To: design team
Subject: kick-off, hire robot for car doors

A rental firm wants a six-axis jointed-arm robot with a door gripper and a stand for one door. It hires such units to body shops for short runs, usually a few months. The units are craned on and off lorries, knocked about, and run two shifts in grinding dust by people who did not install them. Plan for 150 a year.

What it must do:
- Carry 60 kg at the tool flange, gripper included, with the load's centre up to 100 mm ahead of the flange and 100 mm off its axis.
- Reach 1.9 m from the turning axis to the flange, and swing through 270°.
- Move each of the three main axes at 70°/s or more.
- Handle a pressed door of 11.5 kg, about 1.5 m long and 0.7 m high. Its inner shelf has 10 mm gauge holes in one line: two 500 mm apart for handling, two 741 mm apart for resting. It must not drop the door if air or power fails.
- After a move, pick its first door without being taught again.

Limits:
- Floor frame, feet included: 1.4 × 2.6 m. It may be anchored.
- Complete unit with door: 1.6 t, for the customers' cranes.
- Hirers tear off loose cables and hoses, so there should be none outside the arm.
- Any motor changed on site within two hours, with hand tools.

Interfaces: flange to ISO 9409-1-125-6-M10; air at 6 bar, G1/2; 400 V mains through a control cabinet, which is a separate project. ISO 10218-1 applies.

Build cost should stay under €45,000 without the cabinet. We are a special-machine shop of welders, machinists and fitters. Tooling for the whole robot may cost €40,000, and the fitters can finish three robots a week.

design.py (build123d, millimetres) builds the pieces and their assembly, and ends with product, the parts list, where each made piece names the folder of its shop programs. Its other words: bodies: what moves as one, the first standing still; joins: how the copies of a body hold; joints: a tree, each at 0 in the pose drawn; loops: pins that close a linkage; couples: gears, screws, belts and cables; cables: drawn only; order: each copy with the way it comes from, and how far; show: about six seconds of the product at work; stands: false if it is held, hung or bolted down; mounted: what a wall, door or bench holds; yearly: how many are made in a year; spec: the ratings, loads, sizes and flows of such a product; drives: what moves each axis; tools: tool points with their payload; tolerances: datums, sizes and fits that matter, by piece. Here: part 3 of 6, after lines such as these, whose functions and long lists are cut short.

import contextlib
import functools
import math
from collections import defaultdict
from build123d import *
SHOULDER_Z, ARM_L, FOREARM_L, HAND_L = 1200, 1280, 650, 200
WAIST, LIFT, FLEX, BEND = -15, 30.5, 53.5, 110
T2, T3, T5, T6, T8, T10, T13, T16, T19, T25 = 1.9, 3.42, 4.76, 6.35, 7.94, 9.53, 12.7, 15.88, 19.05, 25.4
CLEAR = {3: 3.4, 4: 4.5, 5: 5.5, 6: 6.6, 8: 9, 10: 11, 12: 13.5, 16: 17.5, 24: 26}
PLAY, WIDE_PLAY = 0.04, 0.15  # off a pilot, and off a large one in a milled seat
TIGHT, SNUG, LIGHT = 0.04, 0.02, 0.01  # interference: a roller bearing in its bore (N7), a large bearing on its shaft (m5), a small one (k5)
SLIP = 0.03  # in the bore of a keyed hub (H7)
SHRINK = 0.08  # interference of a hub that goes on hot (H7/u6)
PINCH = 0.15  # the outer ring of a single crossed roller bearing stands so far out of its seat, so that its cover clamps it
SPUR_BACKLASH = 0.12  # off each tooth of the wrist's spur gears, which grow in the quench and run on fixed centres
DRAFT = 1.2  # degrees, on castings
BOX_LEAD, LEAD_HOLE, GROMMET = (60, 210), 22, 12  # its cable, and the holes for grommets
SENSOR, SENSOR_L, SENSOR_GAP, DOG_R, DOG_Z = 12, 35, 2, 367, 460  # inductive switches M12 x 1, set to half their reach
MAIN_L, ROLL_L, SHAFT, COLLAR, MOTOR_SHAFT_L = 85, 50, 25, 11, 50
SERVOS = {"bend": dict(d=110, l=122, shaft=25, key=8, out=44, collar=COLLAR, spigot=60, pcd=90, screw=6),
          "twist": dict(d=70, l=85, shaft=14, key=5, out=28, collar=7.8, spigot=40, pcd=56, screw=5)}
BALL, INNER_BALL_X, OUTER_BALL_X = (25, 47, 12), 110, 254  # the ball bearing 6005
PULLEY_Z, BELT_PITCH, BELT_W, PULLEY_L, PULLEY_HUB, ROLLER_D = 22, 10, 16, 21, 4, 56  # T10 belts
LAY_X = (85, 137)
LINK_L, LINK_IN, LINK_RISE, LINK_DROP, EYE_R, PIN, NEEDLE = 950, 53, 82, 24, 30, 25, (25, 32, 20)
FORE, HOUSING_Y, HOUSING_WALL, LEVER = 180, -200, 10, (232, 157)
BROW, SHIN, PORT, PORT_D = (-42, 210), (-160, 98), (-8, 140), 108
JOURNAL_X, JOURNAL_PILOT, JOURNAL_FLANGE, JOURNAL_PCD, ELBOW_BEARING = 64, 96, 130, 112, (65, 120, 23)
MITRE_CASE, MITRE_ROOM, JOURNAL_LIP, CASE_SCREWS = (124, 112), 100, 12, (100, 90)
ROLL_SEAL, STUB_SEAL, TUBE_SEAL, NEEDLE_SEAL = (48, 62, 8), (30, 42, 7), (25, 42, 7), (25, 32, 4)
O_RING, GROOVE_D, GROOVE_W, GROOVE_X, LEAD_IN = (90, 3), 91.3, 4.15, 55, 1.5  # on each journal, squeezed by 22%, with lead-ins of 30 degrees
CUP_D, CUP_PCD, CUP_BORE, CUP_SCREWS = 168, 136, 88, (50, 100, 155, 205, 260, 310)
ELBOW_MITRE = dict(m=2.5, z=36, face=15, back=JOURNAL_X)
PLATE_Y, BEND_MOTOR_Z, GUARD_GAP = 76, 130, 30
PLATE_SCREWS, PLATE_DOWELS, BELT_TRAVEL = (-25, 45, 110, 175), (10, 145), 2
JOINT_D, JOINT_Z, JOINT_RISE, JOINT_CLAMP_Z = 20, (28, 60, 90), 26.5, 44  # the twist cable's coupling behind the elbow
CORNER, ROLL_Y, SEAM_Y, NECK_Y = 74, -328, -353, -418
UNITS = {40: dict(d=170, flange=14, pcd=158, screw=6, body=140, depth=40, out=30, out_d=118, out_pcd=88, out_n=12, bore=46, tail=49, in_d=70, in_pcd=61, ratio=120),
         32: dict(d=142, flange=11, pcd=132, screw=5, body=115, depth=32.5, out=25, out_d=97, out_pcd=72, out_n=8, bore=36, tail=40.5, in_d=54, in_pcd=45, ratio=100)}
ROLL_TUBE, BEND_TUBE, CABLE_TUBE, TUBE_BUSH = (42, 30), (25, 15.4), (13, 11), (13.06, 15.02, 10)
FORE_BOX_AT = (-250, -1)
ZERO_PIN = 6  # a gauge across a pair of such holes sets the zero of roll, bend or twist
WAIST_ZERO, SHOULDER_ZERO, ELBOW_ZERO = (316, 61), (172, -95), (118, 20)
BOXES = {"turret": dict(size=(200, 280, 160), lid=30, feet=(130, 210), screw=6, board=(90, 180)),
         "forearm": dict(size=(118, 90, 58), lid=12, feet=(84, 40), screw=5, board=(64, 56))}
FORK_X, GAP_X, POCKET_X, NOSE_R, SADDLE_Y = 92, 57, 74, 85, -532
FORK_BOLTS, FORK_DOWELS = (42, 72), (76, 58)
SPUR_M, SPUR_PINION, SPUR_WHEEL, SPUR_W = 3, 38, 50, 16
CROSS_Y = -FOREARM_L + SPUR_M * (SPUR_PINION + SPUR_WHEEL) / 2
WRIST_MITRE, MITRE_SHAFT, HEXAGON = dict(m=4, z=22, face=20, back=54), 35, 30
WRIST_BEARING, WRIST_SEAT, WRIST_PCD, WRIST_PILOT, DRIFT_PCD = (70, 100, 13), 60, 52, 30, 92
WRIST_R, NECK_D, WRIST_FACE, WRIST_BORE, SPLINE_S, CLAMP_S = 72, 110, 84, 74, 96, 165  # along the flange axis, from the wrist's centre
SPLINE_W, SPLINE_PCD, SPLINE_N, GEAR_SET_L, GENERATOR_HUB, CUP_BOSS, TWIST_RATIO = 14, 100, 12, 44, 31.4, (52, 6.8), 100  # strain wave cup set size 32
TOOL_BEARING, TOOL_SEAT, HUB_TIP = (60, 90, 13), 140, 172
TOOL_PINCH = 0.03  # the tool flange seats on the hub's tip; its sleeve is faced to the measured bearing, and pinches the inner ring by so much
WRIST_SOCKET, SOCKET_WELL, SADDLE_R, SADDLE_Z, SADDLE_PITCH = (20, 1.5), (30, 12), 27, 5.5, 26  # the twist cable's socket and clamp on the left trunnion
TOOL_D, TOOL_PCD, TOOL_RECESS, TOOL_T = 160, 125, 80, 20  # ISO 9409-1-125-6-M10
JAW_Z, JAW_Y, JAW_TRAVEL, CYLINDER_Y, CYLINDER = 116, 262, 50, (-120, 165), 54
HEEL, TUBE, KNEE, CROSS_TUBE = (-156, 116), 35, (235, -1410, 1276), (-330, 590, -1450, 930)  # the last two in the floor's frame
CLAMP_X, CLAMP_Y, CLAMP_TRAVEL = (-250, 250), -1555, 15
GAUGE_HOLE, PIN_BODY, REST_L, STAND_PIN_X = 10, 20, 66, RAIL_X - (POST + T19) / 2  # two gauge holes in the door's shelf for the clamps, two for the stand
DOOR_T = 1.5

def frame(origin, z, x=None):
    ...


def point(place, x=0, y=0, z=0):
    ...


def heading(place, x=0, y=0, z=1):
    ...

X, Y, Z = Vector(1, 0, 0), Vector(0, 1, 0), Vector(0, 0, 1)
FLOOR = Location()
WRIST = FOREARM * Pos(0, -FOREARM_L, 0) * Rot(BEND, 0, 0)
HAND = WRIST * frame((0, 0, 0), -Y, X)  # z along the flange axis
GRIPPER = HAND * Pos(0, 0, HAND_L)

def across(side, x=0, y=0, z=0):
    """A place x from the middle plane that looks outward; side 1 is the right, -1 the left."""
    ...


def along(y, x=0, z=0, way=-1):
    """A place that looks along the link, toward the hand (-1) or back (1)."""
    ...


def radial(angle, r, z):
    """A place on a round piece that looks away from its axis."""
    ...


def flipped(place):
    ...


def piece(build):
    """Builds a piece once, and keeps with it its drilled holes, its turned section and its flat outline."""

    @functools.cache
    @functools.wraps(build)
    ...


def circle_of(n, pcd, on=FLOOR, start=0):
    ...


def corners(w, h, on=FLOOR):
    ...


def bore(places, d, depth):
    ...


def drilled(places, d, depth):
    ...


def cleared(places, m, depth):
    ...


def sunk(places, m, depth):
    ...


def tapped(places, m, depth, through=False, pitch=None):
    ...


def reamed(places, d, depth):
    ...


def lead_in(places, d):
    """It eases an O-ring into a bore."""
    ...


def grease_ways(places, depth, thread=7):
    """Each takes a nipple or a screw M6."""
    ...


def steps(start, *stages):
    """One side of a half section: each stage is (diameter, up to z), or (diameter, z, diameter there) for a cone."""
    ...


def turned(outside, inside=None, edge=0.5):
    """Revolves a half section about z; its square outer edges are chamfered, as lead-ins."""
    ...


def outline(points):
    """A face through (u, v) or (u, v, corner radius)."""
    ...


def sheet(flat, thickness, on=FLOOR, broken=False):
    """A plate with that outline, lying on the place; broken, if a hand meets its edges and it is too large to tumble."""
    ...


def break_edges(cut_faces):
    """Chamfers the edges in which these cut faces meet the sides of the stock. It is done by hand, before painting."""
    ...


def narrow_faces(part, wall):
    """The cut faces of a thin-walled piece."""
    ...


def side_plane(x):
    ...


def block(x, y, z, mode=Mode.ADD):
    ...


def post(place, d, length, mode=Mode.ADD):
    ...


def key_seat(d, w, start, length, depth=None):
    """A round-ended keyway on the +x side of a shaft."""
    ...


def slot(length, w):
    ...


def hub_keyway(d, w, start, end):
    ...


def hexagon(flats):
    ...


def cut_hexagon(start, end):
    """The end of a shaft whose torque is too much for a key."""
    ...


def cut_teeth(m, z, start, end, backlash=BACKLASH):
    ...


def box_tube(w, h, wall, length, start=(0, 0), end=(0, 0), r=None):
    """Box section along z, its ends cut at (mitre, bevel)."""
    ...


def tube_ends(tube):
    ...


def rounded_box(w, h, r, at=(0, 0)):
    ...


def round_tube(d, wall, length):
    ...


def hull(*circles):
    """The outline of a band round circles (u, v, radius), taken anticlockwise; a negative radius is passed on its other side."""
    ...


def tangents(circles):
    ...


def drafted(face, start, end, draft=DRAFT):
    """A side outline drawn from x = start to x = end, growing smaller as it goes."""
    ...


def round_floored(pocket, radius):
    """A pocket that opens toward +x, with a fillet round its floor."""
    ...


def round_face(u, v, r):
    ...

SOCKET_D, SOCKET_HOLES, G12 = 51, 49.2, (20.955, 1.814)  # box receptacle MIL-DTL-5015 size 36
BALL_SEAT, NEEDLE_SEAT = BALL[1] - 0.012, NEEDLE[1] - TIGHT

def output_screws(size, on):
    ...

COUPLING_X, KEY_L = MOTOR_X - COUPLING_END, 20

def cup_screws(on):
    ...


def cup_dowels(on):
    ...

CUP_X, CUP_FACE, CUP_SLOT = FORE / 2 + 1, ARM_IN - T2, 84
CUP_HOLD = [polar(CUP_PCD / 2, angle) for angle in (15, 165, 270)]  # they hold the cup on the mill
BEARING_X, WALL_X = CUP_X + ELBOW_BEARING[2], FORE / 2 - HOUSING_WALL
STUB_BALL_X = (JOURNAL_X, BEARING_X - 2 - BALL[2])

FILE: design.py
@piece
def make_elbow_cup():
    with BuildPart() as cup:
        turned(steps(CUP_X, (CUP_D, CUP_FACE)), steps(CUP_X, (ELBOW_BEARING[1] - TIGHT, BEARING_X), (CUP_BORE, CUP_FACE)), edge=1)
        block((-CUP_SLOT / 2, CUP_SLOT / 2), (0, CUP_D), (BEARING_X + 2, CUP_FACE), Mode.SUBTRACT)  # way for the belt
        tapped(cup_screws(Pos(0, 0, CUP_FACE)), 10, 19)
        reamed(cup_dowels(Pos(0, 0, CUP_FACE)), 10, 16)
        drilled([Pos(*at, CUP_FACE) for at in CUP_HOLD], 6.6, CUP_FACE - CUP_X)
    return cup.part


@piece
def make_cup_shim():
    """It is picked to the welded arm's width, and bedded on levelling resin while a mandrel holds both cups in line."""
    with BuildPart() as shim:
        with BuildSketch(mode=Mode.PRIVATE) as flat:
            Circle(CUP_D / 2 - 1)
            Circle(CUP_BORE / 2, mode=Mode.SUBTRACT)
            with Locations(*cup_screws(FLOOR), *cup_dowels(FLOOR)):
                Circle(CLEAR[10] / 2, mode=Mode.SUBTRACT)
        sheet(flat.sketch, T2, Pos(0, 0, CUP_FACE))
    return shim.part

def journal_screws(on):
    return circle_of(8, JOURNAL_PCD, on, 22.5)


@piece
def make_elbow_journal():
    with BuildPart() as journal:
        turned(steps(JOURNAL_X - JOURNAL_LIP, (JOURNAL_PILOT - PLAY, WALL_X), (JOURNAL_FLANGE - 0.5, FORE / 2), (ELBOW_BEARING[0] + SNUG, BEARING_X - 2)),
               steps(JOURNAL_X - JOURNAL_LIP, (80, JOURNAL_X), (BALL_SEAT, JOURNAL_X + BALL[2]), (42, STUB_BALL_X[1]), (BALL_SEAT, BEARING_X - 2)))
        extrude(Pos(0, 0, GROOVE_X) * (round_face(0, 0, JOURNAL_PILOT) - round_face(0, 0, GROOVE_D / 2)), GROOVE_W, dir=Z, mode=Mode.SUBTRACT)
        sunk(journal_screws(Pos(0, 0, FORE / 2)), 6, HOUSING_WALL)
    return journal.part


def mitre_case_screws(on):
    return corners(*CASE_SCREWS, on)


@piece
def make_mitre_case():
    """The roll's mitres dip in 0.2 l of oil. The journals close the case with O-rings, the motor plate on flange sealant, and lip seals close the shafts."""
    w, h = MITRE_CASE
    with BuildPart() as case:
        block((-w / 2, w / 2), (-PLATE_Y, PLATE_Y), (-h / 2, h / 2))
        bore([along(-PLATE_Y)], MITRE_ROOM, 2 * PLATE_Y)
        bore([across(1, w / 2)], JOURNAL_PILOT, w)
        lead_in([across(side, w / 2) for side in (1, -1)], JOURNAL_PILOT)
        tapped(mitre_case_screws(along(PLATE_Y, way=1)), 6, 13)
    return case.part


@piece
def make_seal_carrier():
    start, end = PLATE_Y - 10, PLATE_Y + 3
    with BuildPart() as carrier:
        turned(steps(start, (MITRE_ROOM + SHRINK, PLATE_Y), (108, end)), steps(start, (54, end - ROLL_SEAL[2]), (ROLL_SEAL[1], end)))
    return carrier.part


BREATHER = (10, 1)


@piece
def make_oil_cap():
    """The case is filled through it. Its breather lies on the elbow's axis, which is above the oil in every pose."""
    with BuildPart() as cap:
        turned(steps(-BALL[2], (BALL[1] + SNUG, 0)))
        tapped([FLOOR], BREATHER[0], BALL[2], through=True, pitch=BREATHER[1])
    return cap.part


@piece
def make_breather():
    with BuildPart() as breather:
        turned(steps(-8, (BREATHER[0], 0), (12, 13)))
        extrude(hexagon(14), 6, dir=Z)
        bore([flipped(Pos(0, 0, -8))], 5, 21)
    return breather.part


def mitre_front(m, z, face, back):
    """How far a mitre gear's front face lies from its apex."""
    return (1 - face * math.sqrt(2) / (m * z)) * (m * z / 2 + 1.5 * m * math.sqrt(0.5))


STUB_X = (math.ceil(mitre_front(**ELBOW_MITRE)), LAY_X[1] - 0.5)
STUB_KEYS = (STUB_X[0] + 3, STUB_X[1] - 2.5 - KEY_L)


@piece
def make_elbow_stub():
    with BuildPart() as stub:
        turned(steps(STUB_X[0], (SHAFT + LIGHT, JOURNAL_X + BALL[2]), (30, STUB_BALL_X[1]), (SHAFT + LIGHT, STUB_X[1])))
        for start in STUB_KEYS:
            key_seat(SHAFT, 8, start, KEY_L)
        tapped([Pos(0, 0, STUB_X[1]), flipped(Pos(0, 0, STUB_X[0]))], 8, 18)
    return stub.part


HUB_CIRCLE, BROW_R, FRONT_WALL, DECK_Z, EYE_X, FRONT_HOLE = (55, -5, 85), 20, 18, (58, 66), 66, 130
BROW_AT = (BROW[0] + 8, BROW[1] - BROW_R)
HOUSING_RIM = ((HOUSING_Y, -FORE / 2, 0), HUB_CIRCLE, (*LEVER, EYE_R), (*BROW_AT, BROW_R), (*SHIN, 0), (HOUSING_Y, SHIN[1], 0))
(LID_BACK, LID_BROW), (SLOPE_BROW, SLOPE_FOOT) = tangents(HOUSING_RIM)[2:4]
LID_L, SLOPE_L, LID_SCREWS, SLOPE_SCREWS = 250, round((SLOPE_FOOT - SLOPE_BROW).length) - 4, (35, 135, 235), (50, 125)
LID_THREAD = 9.3  # so deep, the holes over the ports stay blind
HOUSING_GLAND, DECK_HOLE = across(1, FORE / 2, -135, 42), (45, -135)


def on_rim(start, toward):
    """A place on the housing's rim that looks out of it, with y along the rim."""
    way = (toward - start).normalized()
    out = Vector(0, -way.Y, way.X) * math.copysign(1, way.X)
    return frame((0, start.X, start.Y), out, Vector(0, way.X, way.Y).cross(out))


LID, SLOPE_LID = on_rim(LID_BROW, LID_BACK), on_rim(SLOPE_BROW, SLOPE_FOOT)


def lid_screws(z):
    return [on * Pos(side * (WALL_X + HOUSING_WALL / 2), y, z) for on, ys in ((LID, LID_SCREWS), (SLOPE_LID, SLOPE_SCREWS)) for y in ys for side in (-1, 1)]


def both_sides(solid):
    return [solid, solid.mirror(Plane.YZ)]


def from_middle(circles, half, stock=0):
    """A body of that side outline at x = +-half, which grows by the draft toward the parting in the middle."""
    grow = half * math.tan(math.radians(DRAFT))
    return both_sides(drafted(Face(hull(*circles).outer_wire().offset_2d(grow, kind=Kind.INTERSECTION)), 0, half + stock))


@functools.cache
def housing_core():
    """The two rooms of the elbow housing, open to the top and the rear."""
    u, v, r = HUB_CIRCLE
    with BuildPart() as core:
        room = outline([(HOUSING_Y + FRONT_WALL, HOUSING_WALL - FORE / 2, 8), (u + 22, HOUSING_WALL - FORE / 2, 40), (u + 55, v - 59), (300, v - 59), (300, 270), (-230, 270), (-230, SHIN[1] + 3), (SHIN[0] + 5, SHIN[1] + 3), (SHIN[0] + 5, SHIN[1] - 10), (HOUSING_Y + FRONT_WALL, SHIN[1] - 10, 5)])
        extrude(side_plane(0) * room, WALL_X, both=True)
        block((-FORE, FORE), (HOUSING_Y, PLATE_Y - 1), DECK_Z, Mode.SUBTRACT)
        for at, radius, x in (((0, 0), PLATE_Y - 1, JOURNAL_X), (LEVER, EYE_R + 4, EYE_X)):
            bore([across(side, WALL_X, *at) for side in (1, -1)], 2 * radius, WALL_X - x)
        post(along(HOUSING_Y + FRONT_WALL), FRONT_HOLE, 60)
    return core.part


@functools.cache
def housing_body(stock=0):
    with BuildPart() as body:
        add(from_middle([(u - stock * (u == HOUSING_Y), v, r) for u, v, r in HOUSING_RIM], FORE / 2, stock))
    return body.part


def lid_room():
    """What is milled off the rim, for the lid to lie on."""
    r, slope = 8, SLOPE_BROW - SLOPE_FOOT
    corner, end = (SHIN[0] - r * math.tan(math.atan2(slope.Y, slope.X) / 2), SHIN[1] + r), tuple(point(LID, 0, (LID_BACK - LID_BROW).length, r))[1:]
    return hull((-215, SHIN[1], 0), (*corner, r), (*BROW_AT, -BROW_R), (*end, r), (end[0] + r, 260, 0), (-215, 260, 0))


def plate_screws(side, x, heights=PLATE_SCREWS):
    return [across(side, x, PLATE_Y + T19 / 2, z) for z in heights]


def block_dowels(on):
    return [on * Pos(way * CORNER, -way * (CORNER - 22)) for way in (-1, 1)]


@piece
def make_elbow_housing():
    with BuildPart() as housing:
        add(housing_body())
        add(housing_core(), mode=Mode.SUBTRACT)
        extrude(side_plane(0) * lid_room(), FORE, both=True, mode=Mode.SUBTRACT)
        block((-FORE, FORE), (HOUSING_Y - 20, HOUSING_Y), (-FORE, FORE), Mode.SUBTRACT)
        for side in (1, -1):
            bore([across(side, FORE / 2)], JOURNAL_FLANGE, HOUSING_WALL)
            bore([across(side, FORE / 2)], JOURNAL_PILOT, FORE / 2 - JOURNAL_X)
            lead_in([across(side, WALL_X)], JOURNAL_PILOT)
            bore([across(side, FORE / 2, *PORT)], PORT_D, HOUSING_WALL)
            bore([across(side, FORE / 2, *LEVER)], NEEDLE_SEAT, FORE / 2 - EYE_X)
            tapped(journal_screws(across(side, WALL_X)), 6, WALL_X - JOURNAL_X, through=True)
            sunk(plate_screws(side, FORE / 2), 6, HOUSING_WALL)
            reamed(plate_screws(side, FORE / 2, PLATE_DOWELS), 6, HOUSING_WALL)
        tapped(corners(2 * CORNER, 2 * CORNER, along(HOUSING_Y)), 8, FRONT_WALL, through=True)
        reamed(block_dowels(along(HOUSING_Y)), 8, 11)
        tapped(lid_screws(0), 5, LID_THREAD)
        drilled([Pos(*DECK_HOLE, DECK_Z[1])], 20, DECK_Z[1] - DECK_Z[0])  # way for the valves' cable
        tapped([HOUSING_GLAND], 16, HOUSING_WALL, through=True, pitch=1.5)
        reamed([across(1, FORE / 2, ELBOW_ZERO[0])], ZERO_PIN, 6)
    return housing.part


LID_HOSE = (55, 105)


@piece
def make_housing_lid():
    with BuildPart() as lid:
        ends = [point(LID, 0, LID_L), point(SLOPE_LID, 0, SLOPE_L)]
        band = Face(hull(*HOUSING_RIM).outer_wire().offset_2d(T2), [hull(*HOUSING_RIM).outer_wire()])
        keep = outline([(p.Y, p.Z) for p in (ends[0] - heading(LID) * 5, ends[0] + heading(LID) * 5, Vector(0, BROW[0] - 30, BROW[1] + 30), ends[1] + heading(SLOPE_LID) * 5, ends[1] - heading(SLOPE_LID) * 5)])
        extrude(side_plane(0) * (band & keep), FORE / 2, both=True)
        break_edges(narrow_faces(lid, T2))
        bore(lid_screws(T2 + 1), CLEAR[5], 4)
        bore([SLOPE_LID * Pos(*LID_HOSE, T2 + 1)], GROMMET, 4)  # way for the air hose
    return lid.part


@piece
def make_rubber_strip():
    with BuildPart() as strip:
        sheet(rounded_box(55, SLOPE_L - 4, 2), 5)
    return strip.part


# Bend drive in the elbow housing. The plate's x is across, its y is up and its z looks forward.

PLATE = along(PLATE_Y + T19)
BRIDGE_X, PLATE_CABLES = 46, [(-56, 82, 13), (56, 82, 13)]
PLATE_X, PLATE_Z = WALL_X - T2, (-62, 194)
PLATE_HOLD = [(-60, 182), (60, 182)]  # they hold the plate on the mill


def servo_screws(name, on):
    return circle_of(4, SERVOS[name]["pcd"], on, 45)


def motor_slots():
    """The motor slides in them to tension its belt, as (x, y, width)."""
    return [(0, BEND_MOTOR_Z, SERVOS["bend"]["spigot"])] + [(p.position.X, p.position.Y, CLEAR[6]) for p in servo_screws("bend", Pos(0, BEND_MOTOR_Z))]


@piece
def make_motor_plate():
    with BuildPart() as plate:
        with BuildSketch(mode=Mode.PRIVATE) as flat:
            add(rounded_box(2 * WALL_X, PLATE_Z[1] - PLATE_Z[0], 4, (0, sum(PLATE_Z) / 2)))
            with Locations((0, BEND_MOTOR_Z)):
                Circle(SERVOS["bend"]["spigot"] / 2 - 1.5, mode=Mode.SUBTRACT)
            Circle(TUBE_SEAL[1] / 2 - 1.5, mode=Mode.SUBTRACT)
            add([round_face(*way) for way in PLATE_CABLES], mode=Mode.SUBTRACT)
        sheet(flat.sketch, T19)
        block((-PLATE_X, PLATE_X), PLATE_Z, (0, T19), Mode.INTERSECT)
        for x, y, w in motor_slots():
            extrude(Pos(x, y) * Rot(0, 0, 90) * slot(w + 2 * BELT_TRAVEL, w), T19, dir=Z, mode=Mode.SUBTRACT)
        bore([flipped(FLOOR)], TUBE_SEAL[1], T19)
        bore([flipped(FLOOR)], BALL_SEAT, BALL[2])
        cleared(mitre_case_screws(Pos(0, 0, T19)), 6, T19)
        tapped([flipped(Pos(x, 0)) for x in (-BRIDGE_X, BRIDGE_X)], 5, 12)
        for side in (1, -1):
            tapped([PLATE.inverse() * p for p in plate_screws(side, PLATE_X)], 6, 15)
            reamed([PLATE.inverse() * p for p in plate_screws(side, PLATE_X, PLATE_DOWELS)], 6, 10)
        drilled([Pos(x, y, T19) for x, y in PLATE_HOLD], 6.6, T19)
    return plate.part


@piece
def make_plate_shim():
    """It is picked to fill the gap to the cast wall."""
    with BuildPart() as shim:
        with BuildSketch(mode=Mode.PRIVATE) as flat:
            add(rounded_box(18, PLATE_SCREWS[-1] - PLATE_SCREWS[0] + 20, 2, (PLATE_Y + T19 / 2, (PLATE_SCREWS[0] + PLATE_SCREWS[-1]) / 2)))
            with Locations(*[(PLATE_Y + T19 / 2, z) for z in PLATE_SCREWS + PLATE_DOWELS]):
                Circle(CLEAR[6] / 2, mode=Mode.SUBTRACT)
        sheet(flat.sketch, T2, side_plane(0))
    return shim.part


@piece
def make_bridge_spacer():
    with BuildPart() as spacer:
        round_tube(10, 2, GUARD_GAP)
    return spacer.part


JOINT_CLAMP = Pos(0, -JOINT_CLAMP_Z, T6) * Rot(0, 0, 90)


@piece
def make_tube_bridge():
    """Its tongue carries the twist cable's coupling."""
    end, top = BRIDGE_X + 6, -JOINT_CLAMP_Z - 12
    right = [(26, top, 5), (26, -13, 5), (end, -13, 5), (end, 13, 5)]
    with BuildPart() as bridge:
        sheet(outline(right + [(-x, *rest) for x, *rest in right[::-1]]), T6)
        tapped(clamp_screws(JOINT_CLAMP), 5, T6, through=True)
        reamed([Pos(0, 0, T6)], CABLE_TUBE[0] + 0.03, T6)
        cleared([Pos(x, 0, T6) for x in (-BRIDGE_X, BRIDGE_X)], 5, T6)
    return bridge.part


# Forearm. Round pieces have z forward from the elbow axis.

ROLL_IN, ROLL_OUT = -ROLL_Y - UNITS[40]["tail"], -ROLL_Y + UNITS[40]["out"]
BEND_IN, BEND_OUT = -NECK_Y - UNITS[32]["tail"], -NECK_Y + UNITS[32]["out"]
BRIDGE_Y, PULLEY_Y = PLATE_Y + T19 + GUARD_GAP, PLATE_Y + T19
ROLL_KEY, LOW_KEY = STUB_X[0] + 3, 3  # flat keys in the tubes
TRACK_END = PLATE_Y + 12  # the roll tube is ground for its seal up to here
NEEDLE_SEAL_Z = STUB_X[0] + NEEDLE[2] + 1  # it keeps the oil out of the gap between roll tube and bend tube


def input_screws(size, on):
    return circle_of(6, UNITS[size]["in_pcd"], on)


@piece
def make_roll_tube():
    u = UNITS[40]
    with BuildPart() as tube:
        turned(steps(STUB_X[0], (ROLL_TUBE[0], JOURNAL_X), (ROLL_SEAL[0], TRACK_END), (ROLL_SEAL[0] + 2, ROLL_IN - 6), (u["in_d"], ROLL_IN), (u["bore"] - PLAY, ROLL_IN + 4)), steps(STUB_X[0], (NEEDLE_SEAT, NEEDLE_SEAL_Z + NEEDLE_SEAL[2]), (ROLL_TUBE[1], ROLL_IN + 4)))
        key_seat(ROLL_TUBE[0], 8, ROLL_KEY, KEY_L, LOW_KEY)
        cleared(input_screws(40, Pos(0, 0, ROLL_IN)), 4, 6)
    return tube.part


BEND_TUBE_Y = PULLEY_Y + PULLEY_HUB + PULLEY_L


@piece
def make_bend_tube():
    with BuildPart() as tube:
        round_tube(BEND_TUBE[0], (BEND_TUBE[0] - BEND_TUBE[1]) / 2, BEND_TUBE_Y + BEND_IN)
        key_seat(BEND_TUBE[0], 8, 2.5, KEY_L, LOW_KEY)
    return tube.part


@piece
def make_bend_hub():
    u = UNITS[32]
    with BuildPart() as hub:
        turned(steps(BEND_IN - 18, (35, BEND_IN - 6), (u["in_d"], BEND_IN), (u["bore"] - PLAY, BEND_IN + 3)), steps(BEND_IN - 18, (BEND_TUBE[0] - TIGHT, BEND_IN), (18, BEND_IN + 3)))
        cleared(input_screws(32, Pos(0, 0, BEND_IN)), 4, 6)
    return hub.part


@piece
def make_cable_tube():
    with BuildPart() as tube:
        round_tube(CABLE_TUBE[0], (CABLE_TUBE[0] - CABLE_TUBE[1]) / 2, BRIDGE_Y + T6 + SPINDLE_END + 1)
    return tube.part


def unit_screws(size, on):
    return circle_of(12, UNITS[size]["pcd"], on, 15)


BLOCK_GRIP = 64
FORE_BOX_PLACE = across(1, FORE / 2, *FORE_BOX_AT)
REGULATOR, MANIFOLD = Pos(20, -305, FORE / 2), Pos(10, -235, FORE / 2)
BLOCK_DRAIN, NECK_DRAIN = flipped(Pos(45, -246, -FORE / 2)), flipped(Pos(32, -382, -FORK_X))  # screws close these ways for the strain wave units' spent grease
BLOCK_CLAMP, BLOCK_ZERO = across(-1, FORE / 2, -326, 45), flipped(Pos(55, -320, -FORE / 2))


def valve_screws(on, z=0):
    return [on * Pos(x, 0, z) for x in (-42, 42)]


def box_screws(size, on):
    return corners(*BOXES[size]["feet"], on)


@piece
def make_forearm_block():
    u = UNITS[40]
    with BuildPart() as body:
        block((-FORE / 2, FORE / 2), (SEAM_Y, HOUSING_Y), (-FORE / 2, FORE / 2))
        for d, y in ((u["d"] + 1, ROLL_Y), (u["body"], ROLL_Y + u["depth"] + 2), (FRONT_HOLE, HOUSING_Y)):
            bore([along(SEAM_Y)], d, y - SEAM_Y)
        bore(corners(2 * CORNER, 2 * CORNER, along(SEAM_Y)), 14, HOUSING_Y - SEAM_Y - BLOCK_GRIP)
        cleared(corners(2 * CORNER, 2 * CORNER, along(HOUSING_Y, way=1)), 8, BLOCK_GRIP)
        reamed([flipped(p) for p in block_dowels(along(HOUSING_Y))], 8, 11)
        tapped(unit_screws(40, along(ROLL_Y)), 6, 18)
        tapped(valve_screws(REGULATOR) + valve_screws(MANIFOLD) + box_screws("forearm", FORE_BOX_PLACE) + clamp_screws(BLOCK_CLAMP), 5, 10)
        reamed([BLOCK_ZERO], ZERO_PIN, 10)
        grease_ways([BLOCK_DRAIN], 47, 12)
    return body.part


NECK_WEB = ROLL_OUT + 14
BRACKET_SCREWS, JAW_VALVE = [Pos(x, -395, FORK_X) for x in (-5, 45)], Pos(108, -535, FORK_X + T6)  # the valve stands beside the flange's sweep
HOSE_CLAMP, NECK_CLAMP, NECK_ZERO = across(1, FORK_X, -388, 10), across(-1, FORK_X, -388, 45), flipped(Pos(62, -405, -FORK_X))


def fork_bolts(y):
    return corners(2 * FORK_BOLTS[0], 2 * FORK_BOLTS[1], along(y))


def fork_dowels(y):
    return [along(y) * Pos(way * FORK_DOWELS[0], way * FORK_DOWELS[1]) for way in (-1, 1)]


def clamp_screws(on, z=0, pitch=38):
    return [on * Pos(0, way * pitch / 2, z) for way in (-1, 1)]


@piece
def make_fork_neck():
    with BuildPart() as neck:
        block((-FORK_X, FORK_X), (NECK_Y, 2 - ROLL_OUT), (-FORK_X, FORK_X))
        bore([along(2 - ROLL_OUT, way=1)], UNITS[40]["out_d"] + PLAY, 2)
        bore([along(NECK_Y)], UNITS[32]["body"], -NECK_Y - NECK_WEB)
        bore([along(NECK_Y)], 62, FORE)
        cleared(output_screws(40, along(-ROLL_OUT, way=1)), 6, NECK_WEB - ROLL_OUT)
        tapped(unit_screws(32, along(NECK_Y)), 5, 16)
        tapped(fork_bolts(NECK_Y), 8, 19)
        reamed(fork_dowels(NECK_Y), 8, 11)
        tapped(BRACKET_SCREWS + clamp_screws(HOSE_CLAMP) + clamp_screws(NECK_CLAMP), 5, 10)
        reamed([NECK_ZERO], ZERO_PIN, 14)
        grease_ways([NECK_DRAIN], 48, 12)
    return neck.part


SPINDLE_END = -CROSS_Y - math.ceil(mitre_front(**WRIST_MITRE))
SPINDLE_SEAT = -CROSS_Y - WRIST_MITRE["back"] - 1


@piece
def make_bend_spindle():
    with BuildPart() as spindle:
        turned(steps(BEND_OUT - 3, (UNITS[32]["bore"] + 8, BEND_OUT), (90, BEND_OUT + 8), (44, SPINDLE_SEAT), (MITRE_SHAFT, SPINDLE_END)), steps(BEND_OUT - 3, (CABLE_TUBE[0] + 1, SPINDLE_END - TUBE_BUSH[2]), (TUBE_BUSH[1] - TIGHT, SPINDLE_END)))
        cut_hexagon(SPINDLE_SEAT, SPINDLE_END)
        cleared(output_screws(32, Pos(0, 0, BEND_OUT + 8)), 6, 8)
    return spindle.part


# Fork

FORK_RIM = ((-FOREARM_L, 0, NOSE_R), (NECK_Y, -FORE / 2, 0), (NECK_Y, FORE / 2, 0))
FORK_POCKET = ((-FOREARM_L, 0, SPUR_M * SPUR_WHEEL / 2 + 5.5), (CROSS_Y, 0, SPUR_M * SPUR_PINION / 2 + 8))
POCKET_FLOOR, CHAMBER_X, BULGE_R, CROSS_SEAT, CABLE_WAY = POCKET_X - 1.5, 50, 57, WRIST_MITRE["back"] + 3, 30
RETAINER_X, RETAINER_D, RETAINER_PCD = CROSS_SEAT + WRIST_BEARING[2], 122, 110
RETAINER_FLOOR = RETAINER_X - PINCH
LEAD_CLAMP = across(-1, POCKET_FLOOR, -565, -29) * Rot(0, 0, 58)
FORK_ZERO = along(-FOREARM_L - NOSE_R - 1, 64)
FORK_NIPPLES = [(flipped(Pos(82, -560, -87.5)), 19, 7), (Pos(82, -605, 86.5), 13, 7), (Pos(82, -630, 86), 11, 11), (Pos(-40, -500, 89.5), 29, 7)]  # with how deep the spurs or the mitres lie, and the thread's length
FORK_SCREWS = [(y, way * z) for y, z in ((-436, 70), (-515, 77), (-585, 80)) for way in (-1, 1)]


@functools.cache
def fork_cores():
    """The gear room, open to the rear, and the gap between the arms."""
    with BuildPart() as room:
        extrude(side_plane(0) * outline([(SADDLE_Y + 8, -62, 8), (NECK_Y - 30, -62), (NECK_Y - 30, 62), (SADDLE_Y + 8, 62, 8)]), CHAMBER_X, both=True)
        post(across(1, -CHAMBER_X, CROSS_Y), 2 * BULGE_R - 15, 2 * CHAMBER_X)
        post(along(NECK_Y + 45), UNITS[32]["d"] + 5, 45 + 19)
        post(along(NECK_Y), UNITS[32]["body"] + 5, 36)
    with BuildPart() as gap:
        block((-GAP_X, GAP_X), (-FOREARM_L - NOSE_R - 30, SADDLE_Y), (-FORE / 2 - 30, FORE / 2 + 30))
        post(across(1, -FORK_X, CROSS_Y), 2 * BULGE_R, 2 * FORK_X, Mode.SUBTRACT)
    return room.part, gap.part


@functools.cache
def fork_body(stock=0):
    with BuildPart() as body:
        add(from_middle([(u + stock * (u == NECK_Y), v, r) for u, v, r in FORK_RIM], FORK_X, stock))
        pocket = drafted(hull(*[(u, v, r + stock * math.tan(math.radians(1.5))) for u, v, r in FORK_POCKET]), FORK_X + stock, POCKET_FLOOR, 1.5)
        add(round_floored(pocket, 3).mirror(Plane.YZ), mode=Mode.SUBTRACT)
        if stock:
            add(round_floored(drafted(hull(*[(u, v, r - stock) for u, v, r in FORK_POCKET]), FORK_X + stock, POCKET_FLOOR + stock, 1.5), 3), mode=Mode.SUBTRACT)
    return body.part


def retainer_screws(on):
    return circle_of(8, RETAINER_PCD, on, 22.5)


@piece
def make_fork():
    with BuildPart() as fork:
        add(fork_body())
        add(fork_cores(), mode=Mode.SUBTRACT)
        block((-FORE, FORE), (NECK_Y, NECK_Y + 20), (-FORE, FORE), Mode.SUBTRACT)
        extrude(side_plane(POCKET_FLOOR) * hull(*FORK_POCKET), FORK_X - POCKET_FLOOR, dir=X, mode=Mode.SUBTRACT)  # the spur gears' pocket is milled
        for side in (1, -1):
            bore([across(side, POCKET_X, -FOREARM_L)], WRIST_BEARING[1] - TIGHT, POCKET_X - WRIST_SEAT)
            bore([across(side, POCKET_X, -FOREARM_L)], WRIST_BEARING[1] - 8, POCKET_X - GAP_X)
            tapped([across(side, FORK_X, *p) for p in FORK_SCREWS], 4, 9)
        for d, x in ((RETAINER_D + 1, RETAINER_FLOOR), (WRIST_BEARING[1] - TIGHT, CROSS_SEAT), (WRIST_BEARING[1] - 10, CHAMBER_X)):
            bore([across(1, POCKET_X, CROSS_Y)], d, POCKET_X - x)
        bore([across(-1, POCKET_X, CROSS_Y)], 2 * CABLE_WAY, POCKET_X - CHAMBER_X)
        cleared([across(-1, POCKET_X, CROSS_Y, way * (CABLE_WAY + 8)) for way in (1, -1)], 6, POCKET_X - CHAMBER_X)  # fixture holes
        tapped(retainer_screws(across(1, RETAINER_FLOOR, CROSS_Y)), 4, 10)
        tapped(clamp_screws(LEAD_CLAMP, 0, LINE_BLOCKS["lead"]["pitch"]), 4, 11)
        reamed([FORK_ZERO], ZERO_PIN, 10)
        for nipple, depth, thread in FORK_NIPPLES:
            grease_ways([nipple], depth, thread)
        cleared(fork_bolts(SADDLE_Y) + [flipped(p) for p in fork_bolts(NECK_Y)], 8, (NECK_Y - SADDLE_Y) / 2 + 2)
        reamed([flipped(p) for p in fork_dowels(NECK_Y)], 8, 11)
    return fork.part


FORK_PLUG = 30


@piece
def make_fork_cover():
    with BuildPart() as cover:
        with BuildSketch(mode=Mode.PRIVATE) as flat:
            add(hull(*FORK_RIM))
            with Locations((-FOREARM_L, 0)):
                Circle(FORK_PLUG / 2, mode=Mode.SUBTRACT)
            with Locations(*FORK_SCREWS):
                Circle(CLEAR[4] / 2, mode=Mode.SUBTRACT)
        sheet(flat.sketch, T2, side_plane(0), broken=True)
    return cover.part


# Wrist gearing. These pieces have z outward from the middle plane.

PINION_TURN = -(BEND - 180 / SPUR_WHEEL) * SPUR_WHEEL / SPUR_PINION
CROSS_END = math.ceil(mitre_front(**WRIST_MITRE))
SPUR_X, WRIST_X = (POCKET_X, POCKET_X + SPUR_W), NECK_D / 2
WHEEL_FLOOR, TRUNNION_X = WRIST_X + 28.5, WRIST_X + 23.5


@piece
def make_bend_pinion():
    with BuildPart() as pinion:
        turned(steps(CROSS_END, (MITRE_SHAFT, CROSS_SEAT + 0.3), (WRIST_BEARING[0] + SNUG, RETAINER_X), (78, POCKET_X), (SPUR_M * (SPUR_PINION + 2), SPUR_X[1])))
        cut_teeth(SPUR_M, SPUR_PINION, *SPUR_X, SPUR_BACKLASH)
        cut_hexagon(CROSS_END, WRIST_MITRE["back"] + 1)
        tapped([flipped(Pos(0, 0, CROSS_END))], 8, 15)
    return pinion.part


@piece
def make_pinion_collar():
    """It clamps the bearing's inner ring, and is faced at assembly to set the mitres' backlash."""
    with BuildPart() as collar:
        turned(steps(WRIST_MITRE["back"], (78, CROSS_SEAT)), steps(WRIST_MITRE["back"], (MITRE_SHAFT + 0.1, CROSS_SEAT)), edge=0)
    return collar.part


@piece
def make_bearing_retainer():
    with BuildPart() as retainer:
        sheet(round_face(0, 0, RETAINER_D / 2) - round_face(0, 0, WRIST_BEARING[1] / 2 - 5), T3)
        sunk(retainer_screws(Pos(0, 0, T3)), 4, T3)
    return retainer.part


def wrist_screws(on):
    return circle_of(6, WRIST_PCD, on)


def wrist_dowel(on):
    return [on * Pos(0, WRIST_PCD / 2)]


def wrist_hub():
    return steps(WRIST_X - 4, (WRIST_PILOT - PLAY, WRIST_X), (WRIST_BEARING[0] + SNUG, POCKET_X - 1))


@piece
def make_bend_wheel():
    """Its hub is solid, and keeps the gears' grease out of the flange motor's room."""
    with BuildPart() as wheel:
        turned(wrist_hub() + steps(POCKET_X - 1, (78, POCKET_X), (SPUR_M * (SPUR_WHEEL + 2), SPUR_X[1])), steps(WRIST_X - 4, (0, WHEEL_FLOOR), (70, SPUR_X[1])))
        cut_teeth(SPUR_M, SPUR_WHEEL, *SPUR_X, SPUR_BACKLASH)
        cleared(wrist_screws(Pos(0, 0, WHEEL_FLOOR)), 8, WHEEL_FLOOR - WRIST_X)
        reamed(wrist_dowel(flipped(Pos(0, 0, WRIST_X)) * Rot(0, 0, 180)), 8, 11)
        drilled(circle_of(3, DRIFT_PCD, Pos(0, 0, SPUR_X[1])), 7, SPUR_W)  # the pins of a drift reach the bearing's outer ring through these
    return wheel.part


SOCKET_FLOOR = Pos(0, 0, TRUNNION_X - SOCKET_WELL[1]) * Rot(0, 0, 180)
SADDLE = SOCKET_FLOOR * Pos(SADDLE_R, 0, SOCKET_WELL[1])


@piece
def make_wrist_trunnion():
    floor = SOCKET_FLOOR.position.Z
    with BuildPart() as trunnion:
        turned(wrist_hub() + steps(POCKET_X - 1, (78, TRUNNION_X)), steps(WRIST_X - 4, (18, floor), (SOCKET_WELL[0], TRUNNION_X)))
        tapped([SOCKET_FLOOR], WRIST_SOCKET[0], floor - WRIST_X + 4, through=True, pitch=WRIST_SOCKET[1])
        tapped(clamp_screws(SADDLE, 0, SADDLE_PITCH), 4, 9)
        sunk(wrist_screws(Pos(0, 0, TRUNNION_X)), 8, TRUNNION_X - WRIST_X)
    return trunnion.part


# Wrist and flange drive. These pieces have z along the flange axis, from the wrist's centre.

TWIST_FACE, TAIL_BORE, LEAD_WAY, SPLINE_PILOT = WRIST_FACE - 2, 50, (-24.5, 24), (88, 3)
LEAD_CHANNEL = (-40, 12)  # x and diameter; the motor's own lead slides down it to the left trunnion as the motor goes in
WRIST_DEPTHS = (TWIST_FACE - SERVOS["twist"]["l"] - 3, -58)
IN_HAND = HAND.inverse() * WRIST


def neck_screws(z):
    return circle_of(SPLINE_N, SPLINE_PCD, Pos(0, 0, z), 180 / SPLINE_N)


def wrist_outline():
    return hull((0, 0, WRIST_R), (WRIST_X, WRIST_FACE, 0), (-WRIST_X, WRIST_FACE, 0))


@piece
def make_wrist_body():
    with BuildPart() as body:
        extrude(side_plane(0) * wrist_outline(), WRIST_X, both=True)
        for d, z in zip((WRIST_BORE, TAIL_BORE), WRIST_DEPTHS):
            bore([Pos(0, 0, WRIST_FACE)], d, WRIST_FACE - z)
        bore([Pos(LEAD_WAY[0], 0, WRIST_FACE)], LEAD_WAY[1], WRIST_FACE - WRIST_DEPTHS[1])  # for the leads of brake and encoder
        bore([Pos(LEAD_CHANNEL[0], 0, WRIST_FACE)], LEAD_CHANNEL[1], WRIST_FACE)
        reamed([flipped(Pos(44, 0, -WRIST_R))], ZERO_PIN, 10)
        for side in (1, -1):
            bore([IN_HAND * across(side, WRIST_X)], WRIST_PILOT, WRIST_X - 15)
            tapped(wrist_screws(IN_HAND * across(side, WRIST_X)), 8, 13.5)
        reamed(wrist_dowel(IN_HAND * across(1, WRIST_X)), 8, 11)
        tapped(neck_screws(WRIST_FACE), 5, 14)
    return body.part


@piece
def make_twist_motor_flange():
    """It centres the motor and the circular spline on each other."""
    floor = SPLINE_S - SPLINE_PILOT[1]
    with BuildPart() as flange:
        turned(steps(TWIST_FACE, (WRIST_BORE - PLAY, WRIST_FACE), (NECK_D, SPLINE_S)), steps(TWIST_FACE, (SERVOS["twist"]["spigot"], floor), (SPLINE_PILOT[0], SPLINE_S)))
        sunk(servo_screws("twist", Pos(0, 0, floor)), 5, floor - TWIST_FACE)
        cleared(neck_screws(SPLINE_S), 5, SPLINE_S - WRIST_FACE)
    return flange.part


GENERATOR_S = TWIST_FACE + SERVOS["twist"]["collar"]
CUP_S, FLEXSPLINE_D, HUB_SCREWS_PCD = GENERATOR_S + GEAR_SET_L, 82, 40
TOOL_BACK, GENERATOR_END = TOOL_SEAT + TOOL_BEARING[2], TWIST_FACE + SERVOS["twist"]["out"] + 0.3


def hub_circle(n, on):
    return circle_of(n, HUB_SCREWS_PCD, on)


@piece
def make_circular_spline():
    pilot, start, end = SPLINE_PILOT[0] - SNUG, SPLINE_S - SPLINE_PILOT[1] + 0.3, SPLINE_S + SPLINE_W + SPLINE_PILOT[1]
    with BuildPart() as spline:
        turned(steps(start, (pilot, SPLINE_S), (NECK_D, SPLINE_S + SPLINE_W), (pilot, end)), steps(start, (FLEXSPLINE_D + 0.1, end)))
        bore(neck_screws(SPLINE_S + SPLINE_W), CLEAR[5], SPLINE_W)
    return spline.part


@piece
def make_flexspline():
    with BuildPart() as cup:
        turned(steps(SPLINE_S, (FLEXSPLINE_D, CUP_S - 0.5), (CUP_BOSS[0], CUP_S)), steps(SPLINE_S, (FLEXSPLINE_D - 2, CUP_S - 1.5), (26, CUP_S)), edge=0)
        extrude(Pos(0, 0, CUP_S) * (round_face(0, 0, CUP_BOSS[0] / 2) - round_face(0, 0, 13)), CUP_BOSS[1], dir=-Z)
        bore(hub_circle(8, Pos(0, 0, CUP_S)), CLEAR[8], CUP_BOSS[1])
    return cup.part


@piece
def make_wave_generator():
    start, end = GENERATOR_S, GENERATOR_END
    with BuildPart() as generator:
        turned(steps(start, (GENERATOR_HUB, SPLINE_S + 0.3), (FLEXSPLINE_D - 2.1, end)), steps(start, (SERVOS["twist"]["shaft"] + SLIP, end)))
        hub_keyway(SERVOS["twist"]["shaft"], 5, start, end)
    return generator.part

@piece
def make_twist_housing():
    start, end = SPLINE_S + SPLINE_W, TOOL_BACK - PINCH
    with BuildPart() as housing:
        turned(steps(start, (NECK_D, end)), steps(start, (SPLINE_PILOT[0], start + 4), (85, TOOL_SEAT), (TOOL_BEARING[1] - TIGHT, end)))
        cleared(neck_screws(end), 5, end - start)
        reamed([radial(180, NECK_D / 2, TOOL_SEAT - 10)], ZERO_PIN, 7)
    return housing.part


@piece
def make_twist_hub():
    with BuildPart() as hub:
        turned(steps(CUP_S - 2.5, (26 - PLAY, CUP_S), (CUP_BOSS[0], TOOL_SEAT - 4), (68, TOOL_SEAT), (TOOL_BEARING[0] + SNUG, HUB_TIP)))
        tapped(hub_circle(8, flipped(Pos(0, 0, CUP_S))), 8, 11)
        tapped(hub_circle(6, Pos(0, 0, HUB_TIP)), 8, 14)
    return hub.part


TOOL_SEAL = (70, 85, 8)


@piece
def make_seal_ring():
    with BuildPart() as ring:
        turned(steps(TOOL_BACK, (NECK_D, CLAMP_S - 2)), steps(TOOL_BACK, (80, TOOL_BACK + 2), (TOOL_SEAL[1], CLAMP_S - 2)))
        cleared(neck_screws(CLAMP_S - 2), 5, CLAMP_S - 2 - TOOL_BACK)
    return ring.part


def tool_screws(on):
    return circle_of(6, TOOL_PCD, on)


def tool_dowel(on):
    return [on * Pos(0, TOOL_PCD / 2)]


@piece
def make_tool_flange():
    start = TOOL_BACK - TOOL_PINCH
    with BuildPart() as flange:
        turned(steps(start, (TOOL_SEAL[0], HAND_L - TOOL_T), (TOOL_D, HAND_L)), steps(start, (TOOL_BEARING[0] + SNUG + PLAY, HUB_TIP), (20, HAND_L - TOOL_T), (56, HAND_L - 8), (TOOL_RECESS, HAND_L)), edge=1)
        cleared(hub_circle(6, Pos(0, 0, HAND_L - TOOL_T)), 8, HAND_L - TOOL_T - HUB_TIP)
        tapped(tool_screws(Pos(0, 0, HAND_L)), 10, TOOL_T, through=True)
        reamed(tool_dowel(Pos(0, 0, HAND_L)), 10, 12)
        reamed([radial(180, TOOL_D / 2, HAND_L - TOOL_T / 2)], ZERO_PIN, 7)
    return flange.part


# Gripper

ADAPTER_T, SADDLES = 19, (-106, 98)
SPINE_TOP = JAW_Z - CYLINDER / 2 - T8
ANVIL_Y = (JAW_Y + DOOR_T, JAW_Y + 32)
CHECK_VALVE_SCREWS = [(y, 62) for y in (-70, 42)]
PARKING_PIN, DOOR_SENSOR = along(-128, 0, 34), along(ANVIL_Y[1], 0, JAW_Z + 20, 1)


@piece
def make_gripper_adapter():
    with BuildPart() as adapter:
        turned(steps(-6, (TOOL_RECESS - PLAY, 0), (TOOL_D, ADAPTER_T)), edge=1)  # ISO 9409-1-125-6-M10
        cleared(tool_screws(Pos(0, 0, ADAPTER_T)), 10, ADAPTER_T)
        reamed([flipped(p) for p in tool_dowel(FLOOR)], 10, 10)
    return adapter.part


@piece
def make_gripper_spine():
    with BuildPart() as spine:
        sheet(outline([(-128, ADAPTER_T), (190, ADAPTER_T, 150), (278, 50, 60), (ANVIL_Y[1], 80, 10), (ANVIL_Y[1], 153, 6), (ANVIL_Y[0], 153), (ANVIL_Y[0], 86, 10), (235, 58, 50), (190, 48, 60), (122, 46, 10), (122, SPINE_TOP),
                       (CYLINDER_Y[0] - 6, SPINE_TOP, 3), (CYLINDER_Y[0] - 6, 143, 5), (HEEL[0] - 26, 143, 5), (HEEL[0] - 26, 80, 10), (-128, 56, 10)]), T19, side_plane(-T19 / 2), broken=True)
        tapped([across(1, T19 / 2, *p) for p in CHECK_VALVE_SCREWS], 6, T19, through=True)
        reamed([PARKING_PIN], 12, 24)
        tapped([DOOR_SENSOR], SENSOR, ANVIL_Y[1] - ANVIL_Y[0], through=True, pitch=1)
    return spine.part


def saddle_screws(on):
    return [on * Pos(x, 0) for x in (-19, 19)]


@piece
def make_cylinder_saddle():
    with BuildPart() as saddle:
        sheet(rounded_box(CYLINDER, 24, 3), T8)
        cleared(saddle_screws(Pos(0, 0, T8)), 6, T8)
    return saddle.part


ON_CROSS_TUBE = Vector(CROSS_TUBE[1] - 50, CROSS_TUBE[2], CROSS_TUBE[3] + TUBE / 2)
TUBE_LINE = [point(GRIPPER, T19 / 2, *HEEL), Vector(KNEE), ON_CROSS_TUBE]
TUBE_WAYS = [(b - a).normalized() for a, b in zip(TUBE_LINE, TUBE_LINE[1:])]
TUBE_PLACES = [frame(start, way, TUBE_WAYS[0].cross(TUBE_WAYS[1])) for start, way in zip(TUBE_LINE, TUBE_WAYS)]
TUBE_CUTS = [heading(GRIPPER, 1, 0, 0), TUBE_WAYS[0] + TUBE_WAYS[1], -Z]


def outrigger(k):
    """One leg of the tube that reaches from the gripper's heel to its cross tube."""
    angles = lambda n: tuple(round(-math.degrees(math.atan(n.dot(heading(TUBE_PLACES[k], *axis)) / n.dot(TUBE_WAYS[k]))), 3) for axis in ((1, 0, 0), (0, 1, 0)))
    box_tube(TUBE, TUBE, 2, round((TUBE_LINE[k + 1] - TUBE_LINE[k]).length, 3), angles(TUBE_CUTS[k]), angles(TUBE_CUTS[k + 1]))


@piece
def make_upper_outrigger():
    with BuildPart() as tube:
        outrigger(0)
    return tube.part


@piece
def make_lower_outrigger():
    with BuildPart() as tube:
        outrigger(1)
    return tube.part


@piece
def make_cross_tube():
    with BuildPart() as tube:
        box_tube(TUBE, TUBE, 2, CROSS_TUBE[1] - CROSS_TUBE[0])
        break_edges(tube_ends(tube))
    return tube.part


CLAMP_REACH, COMPACT, COMPACT_HOLES, COMPACT_L = CROSS_TUBE[2] - CLAMP_Y, 45, 32.5, 55
CLAMP_VALVE, CLAMP_PORTS, ROD_END = 18, (45, 18), DOOR_T + PIN_BODY - TUBE - T8


def clamp_plate():
    return rounded_box(COMPACT + 5, CLAMP_REACH + 38, 5, (0, CLAMP_REACH / 2 - 4))


@piece
def make_clamp_anvil():
    with BuildPart() as anvil:
        sheet(clamp_plate(), T8)
        drilled([Pos(0, 0, T8)], GAUGE_HOLE + 1, T8)
    return anvil.part


@piece
def make_clamp_bridge():
    with BuildPart() as bridge:
        with BuildSketch(mode=Mode.PRIVATE) as flat:
            add(clamp_plate())
            Circle(10, mode=Mode.SUBTRACT)
        sheet(flat.sketch, T8)
        tapped(corners(COMPACT_HOLES, COMPACT_HOLES, Pos(0, 0, T8)), 5, T8, through=True)
    return bridge.part


@piece
def make_valve_bracket():
    with BuildPart() as bracket:
        with BuildSketch(mode=Mode.PRIVATE) as flat:
            add(outline([(-20, -382, 8), (60, -382, 8), (92, -490, 30), (160, -505, 8), (160, -565, 8), (56, -565, 8), (-20, -410, 8)]))
            with Locations(*[tuple(p.position)[:2] for p in BRACKET_SCREWS]):
                Circle(CLEAR[5] / 2 + 0.5, mode=Mode.SUBTRACT)
        sheet(flat.sketch, T6, Pos(0, 0, FORK_X))
        tapped(valve_screws(JAW_VALVE), 5, T6, through=True)
    return bracket.part


# Pneumatics


@piece
def make_jaw_barrel():
    with BuildPart() as barrel:
        extrude(along(CYLINDER_Y[0]) * rounded_box(CYLINDER - 4, CYLINDER - 4, 8), CYLINDER_Y[1] - CYLINDER_Y[0], dir=Y)
        for y in (CYLINDER_Y[0], CYLINDER_Y[1] - 85):
            extrude(along(y) * rounded_box(CYLINDER, CYLINDER, 4), 36 if y < 0 else 85, dir=Y)
        post(along(CYLINDER_Y[1], way=1), 42, 35)
        post(along(CYLINDER_Y[1] + 35), 14.06, 100, Mode.SUBTRACT)
        post(along(CYLINDER_Y[1] - 60), 40, 200, Mode.SUBTRACT)
        for y in JAW_PORTS:
            post(Pos(0, y, CYLINDER / 2), 14, 16)  # push-in fittings
        tapped([p for y in SADDLES for p in saddle_screws(flipped(Pos(0, y, -CYLINDER / 2)))], 6, 10)
    return barrel.part


JAW_PORTS = (-102, 110)


@piece
def make_jaw_piston():
    with BuildPart() as piston:
        post(along(JAW_Y), 14, JAW_Y - CYLINDER_Y[1] + 62)
        post(along(CYLINDER_Y[1] - 62), 39.94, 196 - JAW_TRAVEL)
    return piston.part


@piece
def make_clamp_barrel():
    with BuildPart() as barrel:
        extrude(rounded_box(COMPACT, COMPACT, 5), COMPACT_L, dir=Z)
        block((-10, 10), (COMPACT / 2, COMPACT / 2 + CLAMP_VALVE), (8, COMPACT_L - 2))  # pilot check valve
        post(FLOOR, 12.06, 10, Mode.SUBTRACT)
        post(Pos(0, 0, 8), 32, CLAMP_TRAVEL + 22, Mode.SUBTRACT)
        bore(corners(COMPACT_HOLES, COMPACT_HOLES, Pos(0, 0, COMPACT_L)), CLEAR[5], COMPACT_L)
    return barrel.part


@piece
def make_clamp_piston():
    with BuildPart() as piston:
        turned(steps(ROD_END - 10, (8, ROD_END), (12, 10), (31.94, 30)))
    return piston.part


@piece
def make_check_valve():
    with BuildPart() as valve:
        extrude(side_plane(T19 / 2) * outline([(-92, 32, 3), (-62, 32), (-62, 46), (34, 46), (34, 32), (64, 32, 3), (64, SPINE_TOP + 5, 4), (-92, SPINE_TOP + 5, 4)]), 40, dir=X)
        bore([across(1, T19 / 2 + 40, *p) for p in CHECK_VALVE_SCREWS], CLEAR[6], 40)
        bore([across(1, T19 / 2 + 40, *p) for p in CHECK_VALVE_SCREWS], 11, 7)
    return valve.part


def valve_foot():
    extrude(rounded_box(96, 50, 4), 8, dir=Z)
    bore(valve_screws(FLOOR, 8), CLEAR[5], 8)


@piece
def make_regulator():
    with BuildPart() as regulator:
        valve_foot()
        block((-28, 28), (-25, 25), (8, 68))
        post(Pos(0, 0, 68), 34, 38)
        post(Pos(0, 0, 106), 44, 32)
        post(across(1, 28, 0, 62), 12, 8)
        post(across(1, 36, 0, 70), 48, 22)  # gauge
        for z in (30, 55):
            post(along(-25, 0, z), 14, 16)
    return regulator.part


@piece
def make_valve_block():
    with BuildPart() as valves:
        valve_foot()
        block((-34, 34), (-36, 40), (8, 48))
        for x in (-17, 17):
            block((x - 15, x + 15), (-30, 12), (48, 84))
            block((x - 14, x + 14), (-20, 24), (84, 122))  # solenoid with its plug
        post(Pos(0, 31, 48), 16, 28)  # silencer
    return valves.part


@piece
def make_jaw_valve():
    with BuildPart() as valve:
        valve_foot()
        block((-24, 24), (-32, 30), (8, 52))
        block((-17, 17), (-28, 28), (52, 92))  # solenoid
        block((-14, 14), (-76, -28), (55, 83))  # its plug
        post(Pos(0, -64, 83), 15, 18)
        post(along(30, 0, 18, 1), 16, 30)
    return valve.part


HOSE, HOSE_LINES, THIN_Z, BUNDLE_Z, LEAD_Z = 8, [(-6, 12), (6, 12)], 24, 14, 10.5
LINE_BLOCKS = {"hose": dict(size=(30, 52, 33), screw=5, pitch=38, bores=[(*at, HOSE) for at in HOSE_LINES] + [(0, THIN_Z, 11.5)]),
               "bundle": dict(size=(30, 52, 27), screw=5, pitch=38, bores=[(0, BUNDLE_Z, 17)]),
               "lead": dict(size=(10, 30, 16), screw=4, pitch=20, bores=[(0, LEAD_Z, 8)]),
               "joint": dict(size=(20, 52, 39), screw=5, pitch=38, bores=[(0, JOINT_RISE, JOINT_D)])}


@piece
def make_hose_clamp(name):
    b = LINE_BLOCKS[name]
    length, w, h = b["size"]
    with BuildPart() as clamp:
        extrude(rounded_box(length, w, 3), h, dir=Z)
        for y, z, d in b["bores"]:
            bore([across(1, length / 2, y, z)], d, length)
        bore(clamp_screws(FLOOR, h, b["pitch"]), CLEAR[b["screw"]], h)
    return clamp.part


@piece
def make_saddle_clamp():
    with BuildPart() as clamp:
        extrude(rounded_box(10, SADDLE_PITCH + 10, 3), 3, dir=Z)
        extrude(side_plane(-5) * outline([(-6, 0), (6, 0), (6, SADDLE_Z + 6, 5), (-6, SADDLE_Z + 6, 5)]), 10, dir=X)
        bore([across(1, 5, 0, SADDLE_Z)], 8, 10)
        bore(clamp_screws(FLOOR, 3, SADDLE_PITCH), CLEAR[4], 3)
    return clamp.part


# Electrics

BOX_WALL, BOSS, BOARD_T = 3, 12, 2.4
GLANDS = {"turret": [along(-BOXES["turret"]["size"][1] / 2, x, z) for x in (-63, -21, 21, 63) for z in (45, 95)] + [flipped(Pos(60, y)) for y in (-35, -8, 19)],
          "forearm": [along(way * BOXES["forearm"]["size"][1] / 2, x, 28, way) for way, x in ((1, -35), (-1, -28), (-1, 0), (-1, 28))]}


def lid_posts(name, z):
    w, h, _ = BOXES[name]["size"]
    return corners(w - 16, h - 16, Pos(0, 0, z))


def board_screws(name, z):
    w, h = BOXES[name]["board"]
    return corners(w - 9, h - 9, Pos(0, 0, z))


def tray(name, height, floor):
    w, h, _ = BOXES[name]["size"]
    extrude(rounded_box(w, h, 8), height, dir=Z)
    extrude(Pos(0, 0, floor) * rounded_box(w - 2 * BOX_WALL, h - 2 * BOX_WALL, 5), height - BOX_WALL, dir=Z, mode=Mode.SUBTRACT)
    for corner in lid_posts(name, 0):
        post(corner, 13, height)


@piece
def make_box(name):
    b = BOXES[name]
    height = b["size"][2] - b["lid"]
    with BuildPart() as case:
        tray(name, height, BOX_WALL)
        for boss in board_screws(name, 0):
            post(boss, 7, BOSS)
        tapped(board_screws(name, BOSS), 3, 7)
        tapped(lid_posts(name, height), 4, 12)
        tapped(GLANDS[name], 16, BOX_WALL, through=True, pitch=1.5)
        bore(box_screws(name, Pos(0, 0, BOX_WALL)), CLEAR[b["screw"]], BOX_WALL)
    return case.part


@piece
def make_box_lid(name):
    height = BOXES[name]["lid"]
    with BuildPart() as lid:
        tray(name, height, 0)
        bore(lid_posts(name, height), CLEAR[4], height)
        bore(lid_posts(name, height), 8, height - 7)
    return lid.part


def bare_board(name):
    extrude(rounded_box(*BOXES[name]["board"], 2), BOARD_T, dir=Z)
    bore(board_screws(name, BOARD_T), 3.2, BOARD_T)


@piece
def make_brake_board():
    with BuildPart() as board:
        bare_board("turret")
    return board.part


@piece
def make_valve_board():
    with BuildPart() as board:
        bare_board("forearm")
    return board.part


@piece
def make_gland():
    with BuildPart() as gland:
        turned(steps(-8, (16, 0), (15.2, 5.5), (21.2, 19), (21.2, 25, 15.2)), steps(-8, (10.2, 25)), edge=0)
        with BuildSketch():
            RegularPolygon(9.5, 6, major_radius=False)
            Circle(7, mode=Mode.SUBTRACT)
        extrude(amount=3.5)
    return gland.part


@piece
def make_duct_gland():
    with BuildPart() as gland:
        turned(steps(-9, (20, 0), (24, 50), (34, 85), (34, 100, 20)))
    return gland.part


@piece
def make_socket():
    with BuildPart() as socket:
        turned(steps(-24, (SOCKET_D, 0), (SOCKET_D + 2, 18), (SOCKET_D + 6, 36)), [(0, -24), (0, 22), (SOCKET_D / 2 - 2, 22), (SOCKET_D / 2 - 2, 36)])
        extrude(rounded_box(SOCKET_HOLES + 14, SOCKET_HOLES + 14, 6), 4, dir=Z)
        block((SOCKET_D / 2 - 5, SOCKET_D / 2), (-2, 2), (22, 34))  # its key
        bore(corners(SOCKET_HOLES, SOCKET_HOLES, Pos(0, 0, 4)), CLEAR[4], 4)
    return socket.part


@piece
def make_joint_socket():
    start, mouth, _ = JOINT_Z
    with BuildPart() as socket:
        turned(steps(start, (12, start + 5, JOINT_D), (JOINT_D, mouth), (17, mouth + 8)))
    return socket.part


@piece
def make_joint_plug():
    _, mouth, end = JOINT_Z
    with BuildPart() as plug:
        turned(steps(mouth, (JOINT_D + 2, mouth + 12), (JOINT_D, end - 5), (JOINT_D, end, 12)))
        post(Pos(0, 0, mouth), 17, 8, Mode.SUBTRACT)
    return plug.part


@piece
def make_wrist_socket():
    with BuildPart() as socket:
        turned(steps(-9, (WRIST_SOCKET[0], 0), (15, 10)))
        extrude(hexagon(22), 3, dir=Z)
        block((-8.7, -7), (-1, 1), (3, 10))  # key
    return socket.part


PLUG_Z, PLUG_L = SOCKET_WELL[1] + SADDLE_Z, 19


@piece
def make_wrist_plug():
    """It is keyed, and latches when pushed; a pull on its body frees it."""
    with BuildPart() as plug:
        turned(steps(3, (20, PLUG_Z + 6)), edge=1)
        post(across(1, 0, 0, PLUG_Z), 10.5, PLUG_L)
        post(Pos(0, 0, 3), 15, 7, Mode.SUBTRACT)
        block((-8.7, -7), (-1, 1), (3, 10), Mode.SUBTRACT)
    return plug.part


@piece
def make_air_coupler():
    with BuildPart() as coupler:
        turned(steps(-12, (G12[0], 0), (22, 20), (28, 42)), steps(-12, (10, 42)))
        with BuildSketch():
            RegularPolygon(13.5, 6, major_radius=False)
            Circle(8, mode=Mode.SUBTRACT)
        extrude(amount=9)
    return coupler.part


@piece
def make_sensor():
    with BuildPart() as sensor:
        turned(steps(-SENSOR_L, (SENSOR, 0)))
    return sensor.part


@piece
def make_sensor_nut():
    with BuildPart() as nut:
        with BuildSketch():
            RegularPolygon(8.5, 6, major_radius=False)
            Circle(SENSOR / 2, mode=Mode.SUBTRACT)
        extrude(amount=4)
    return nut.part
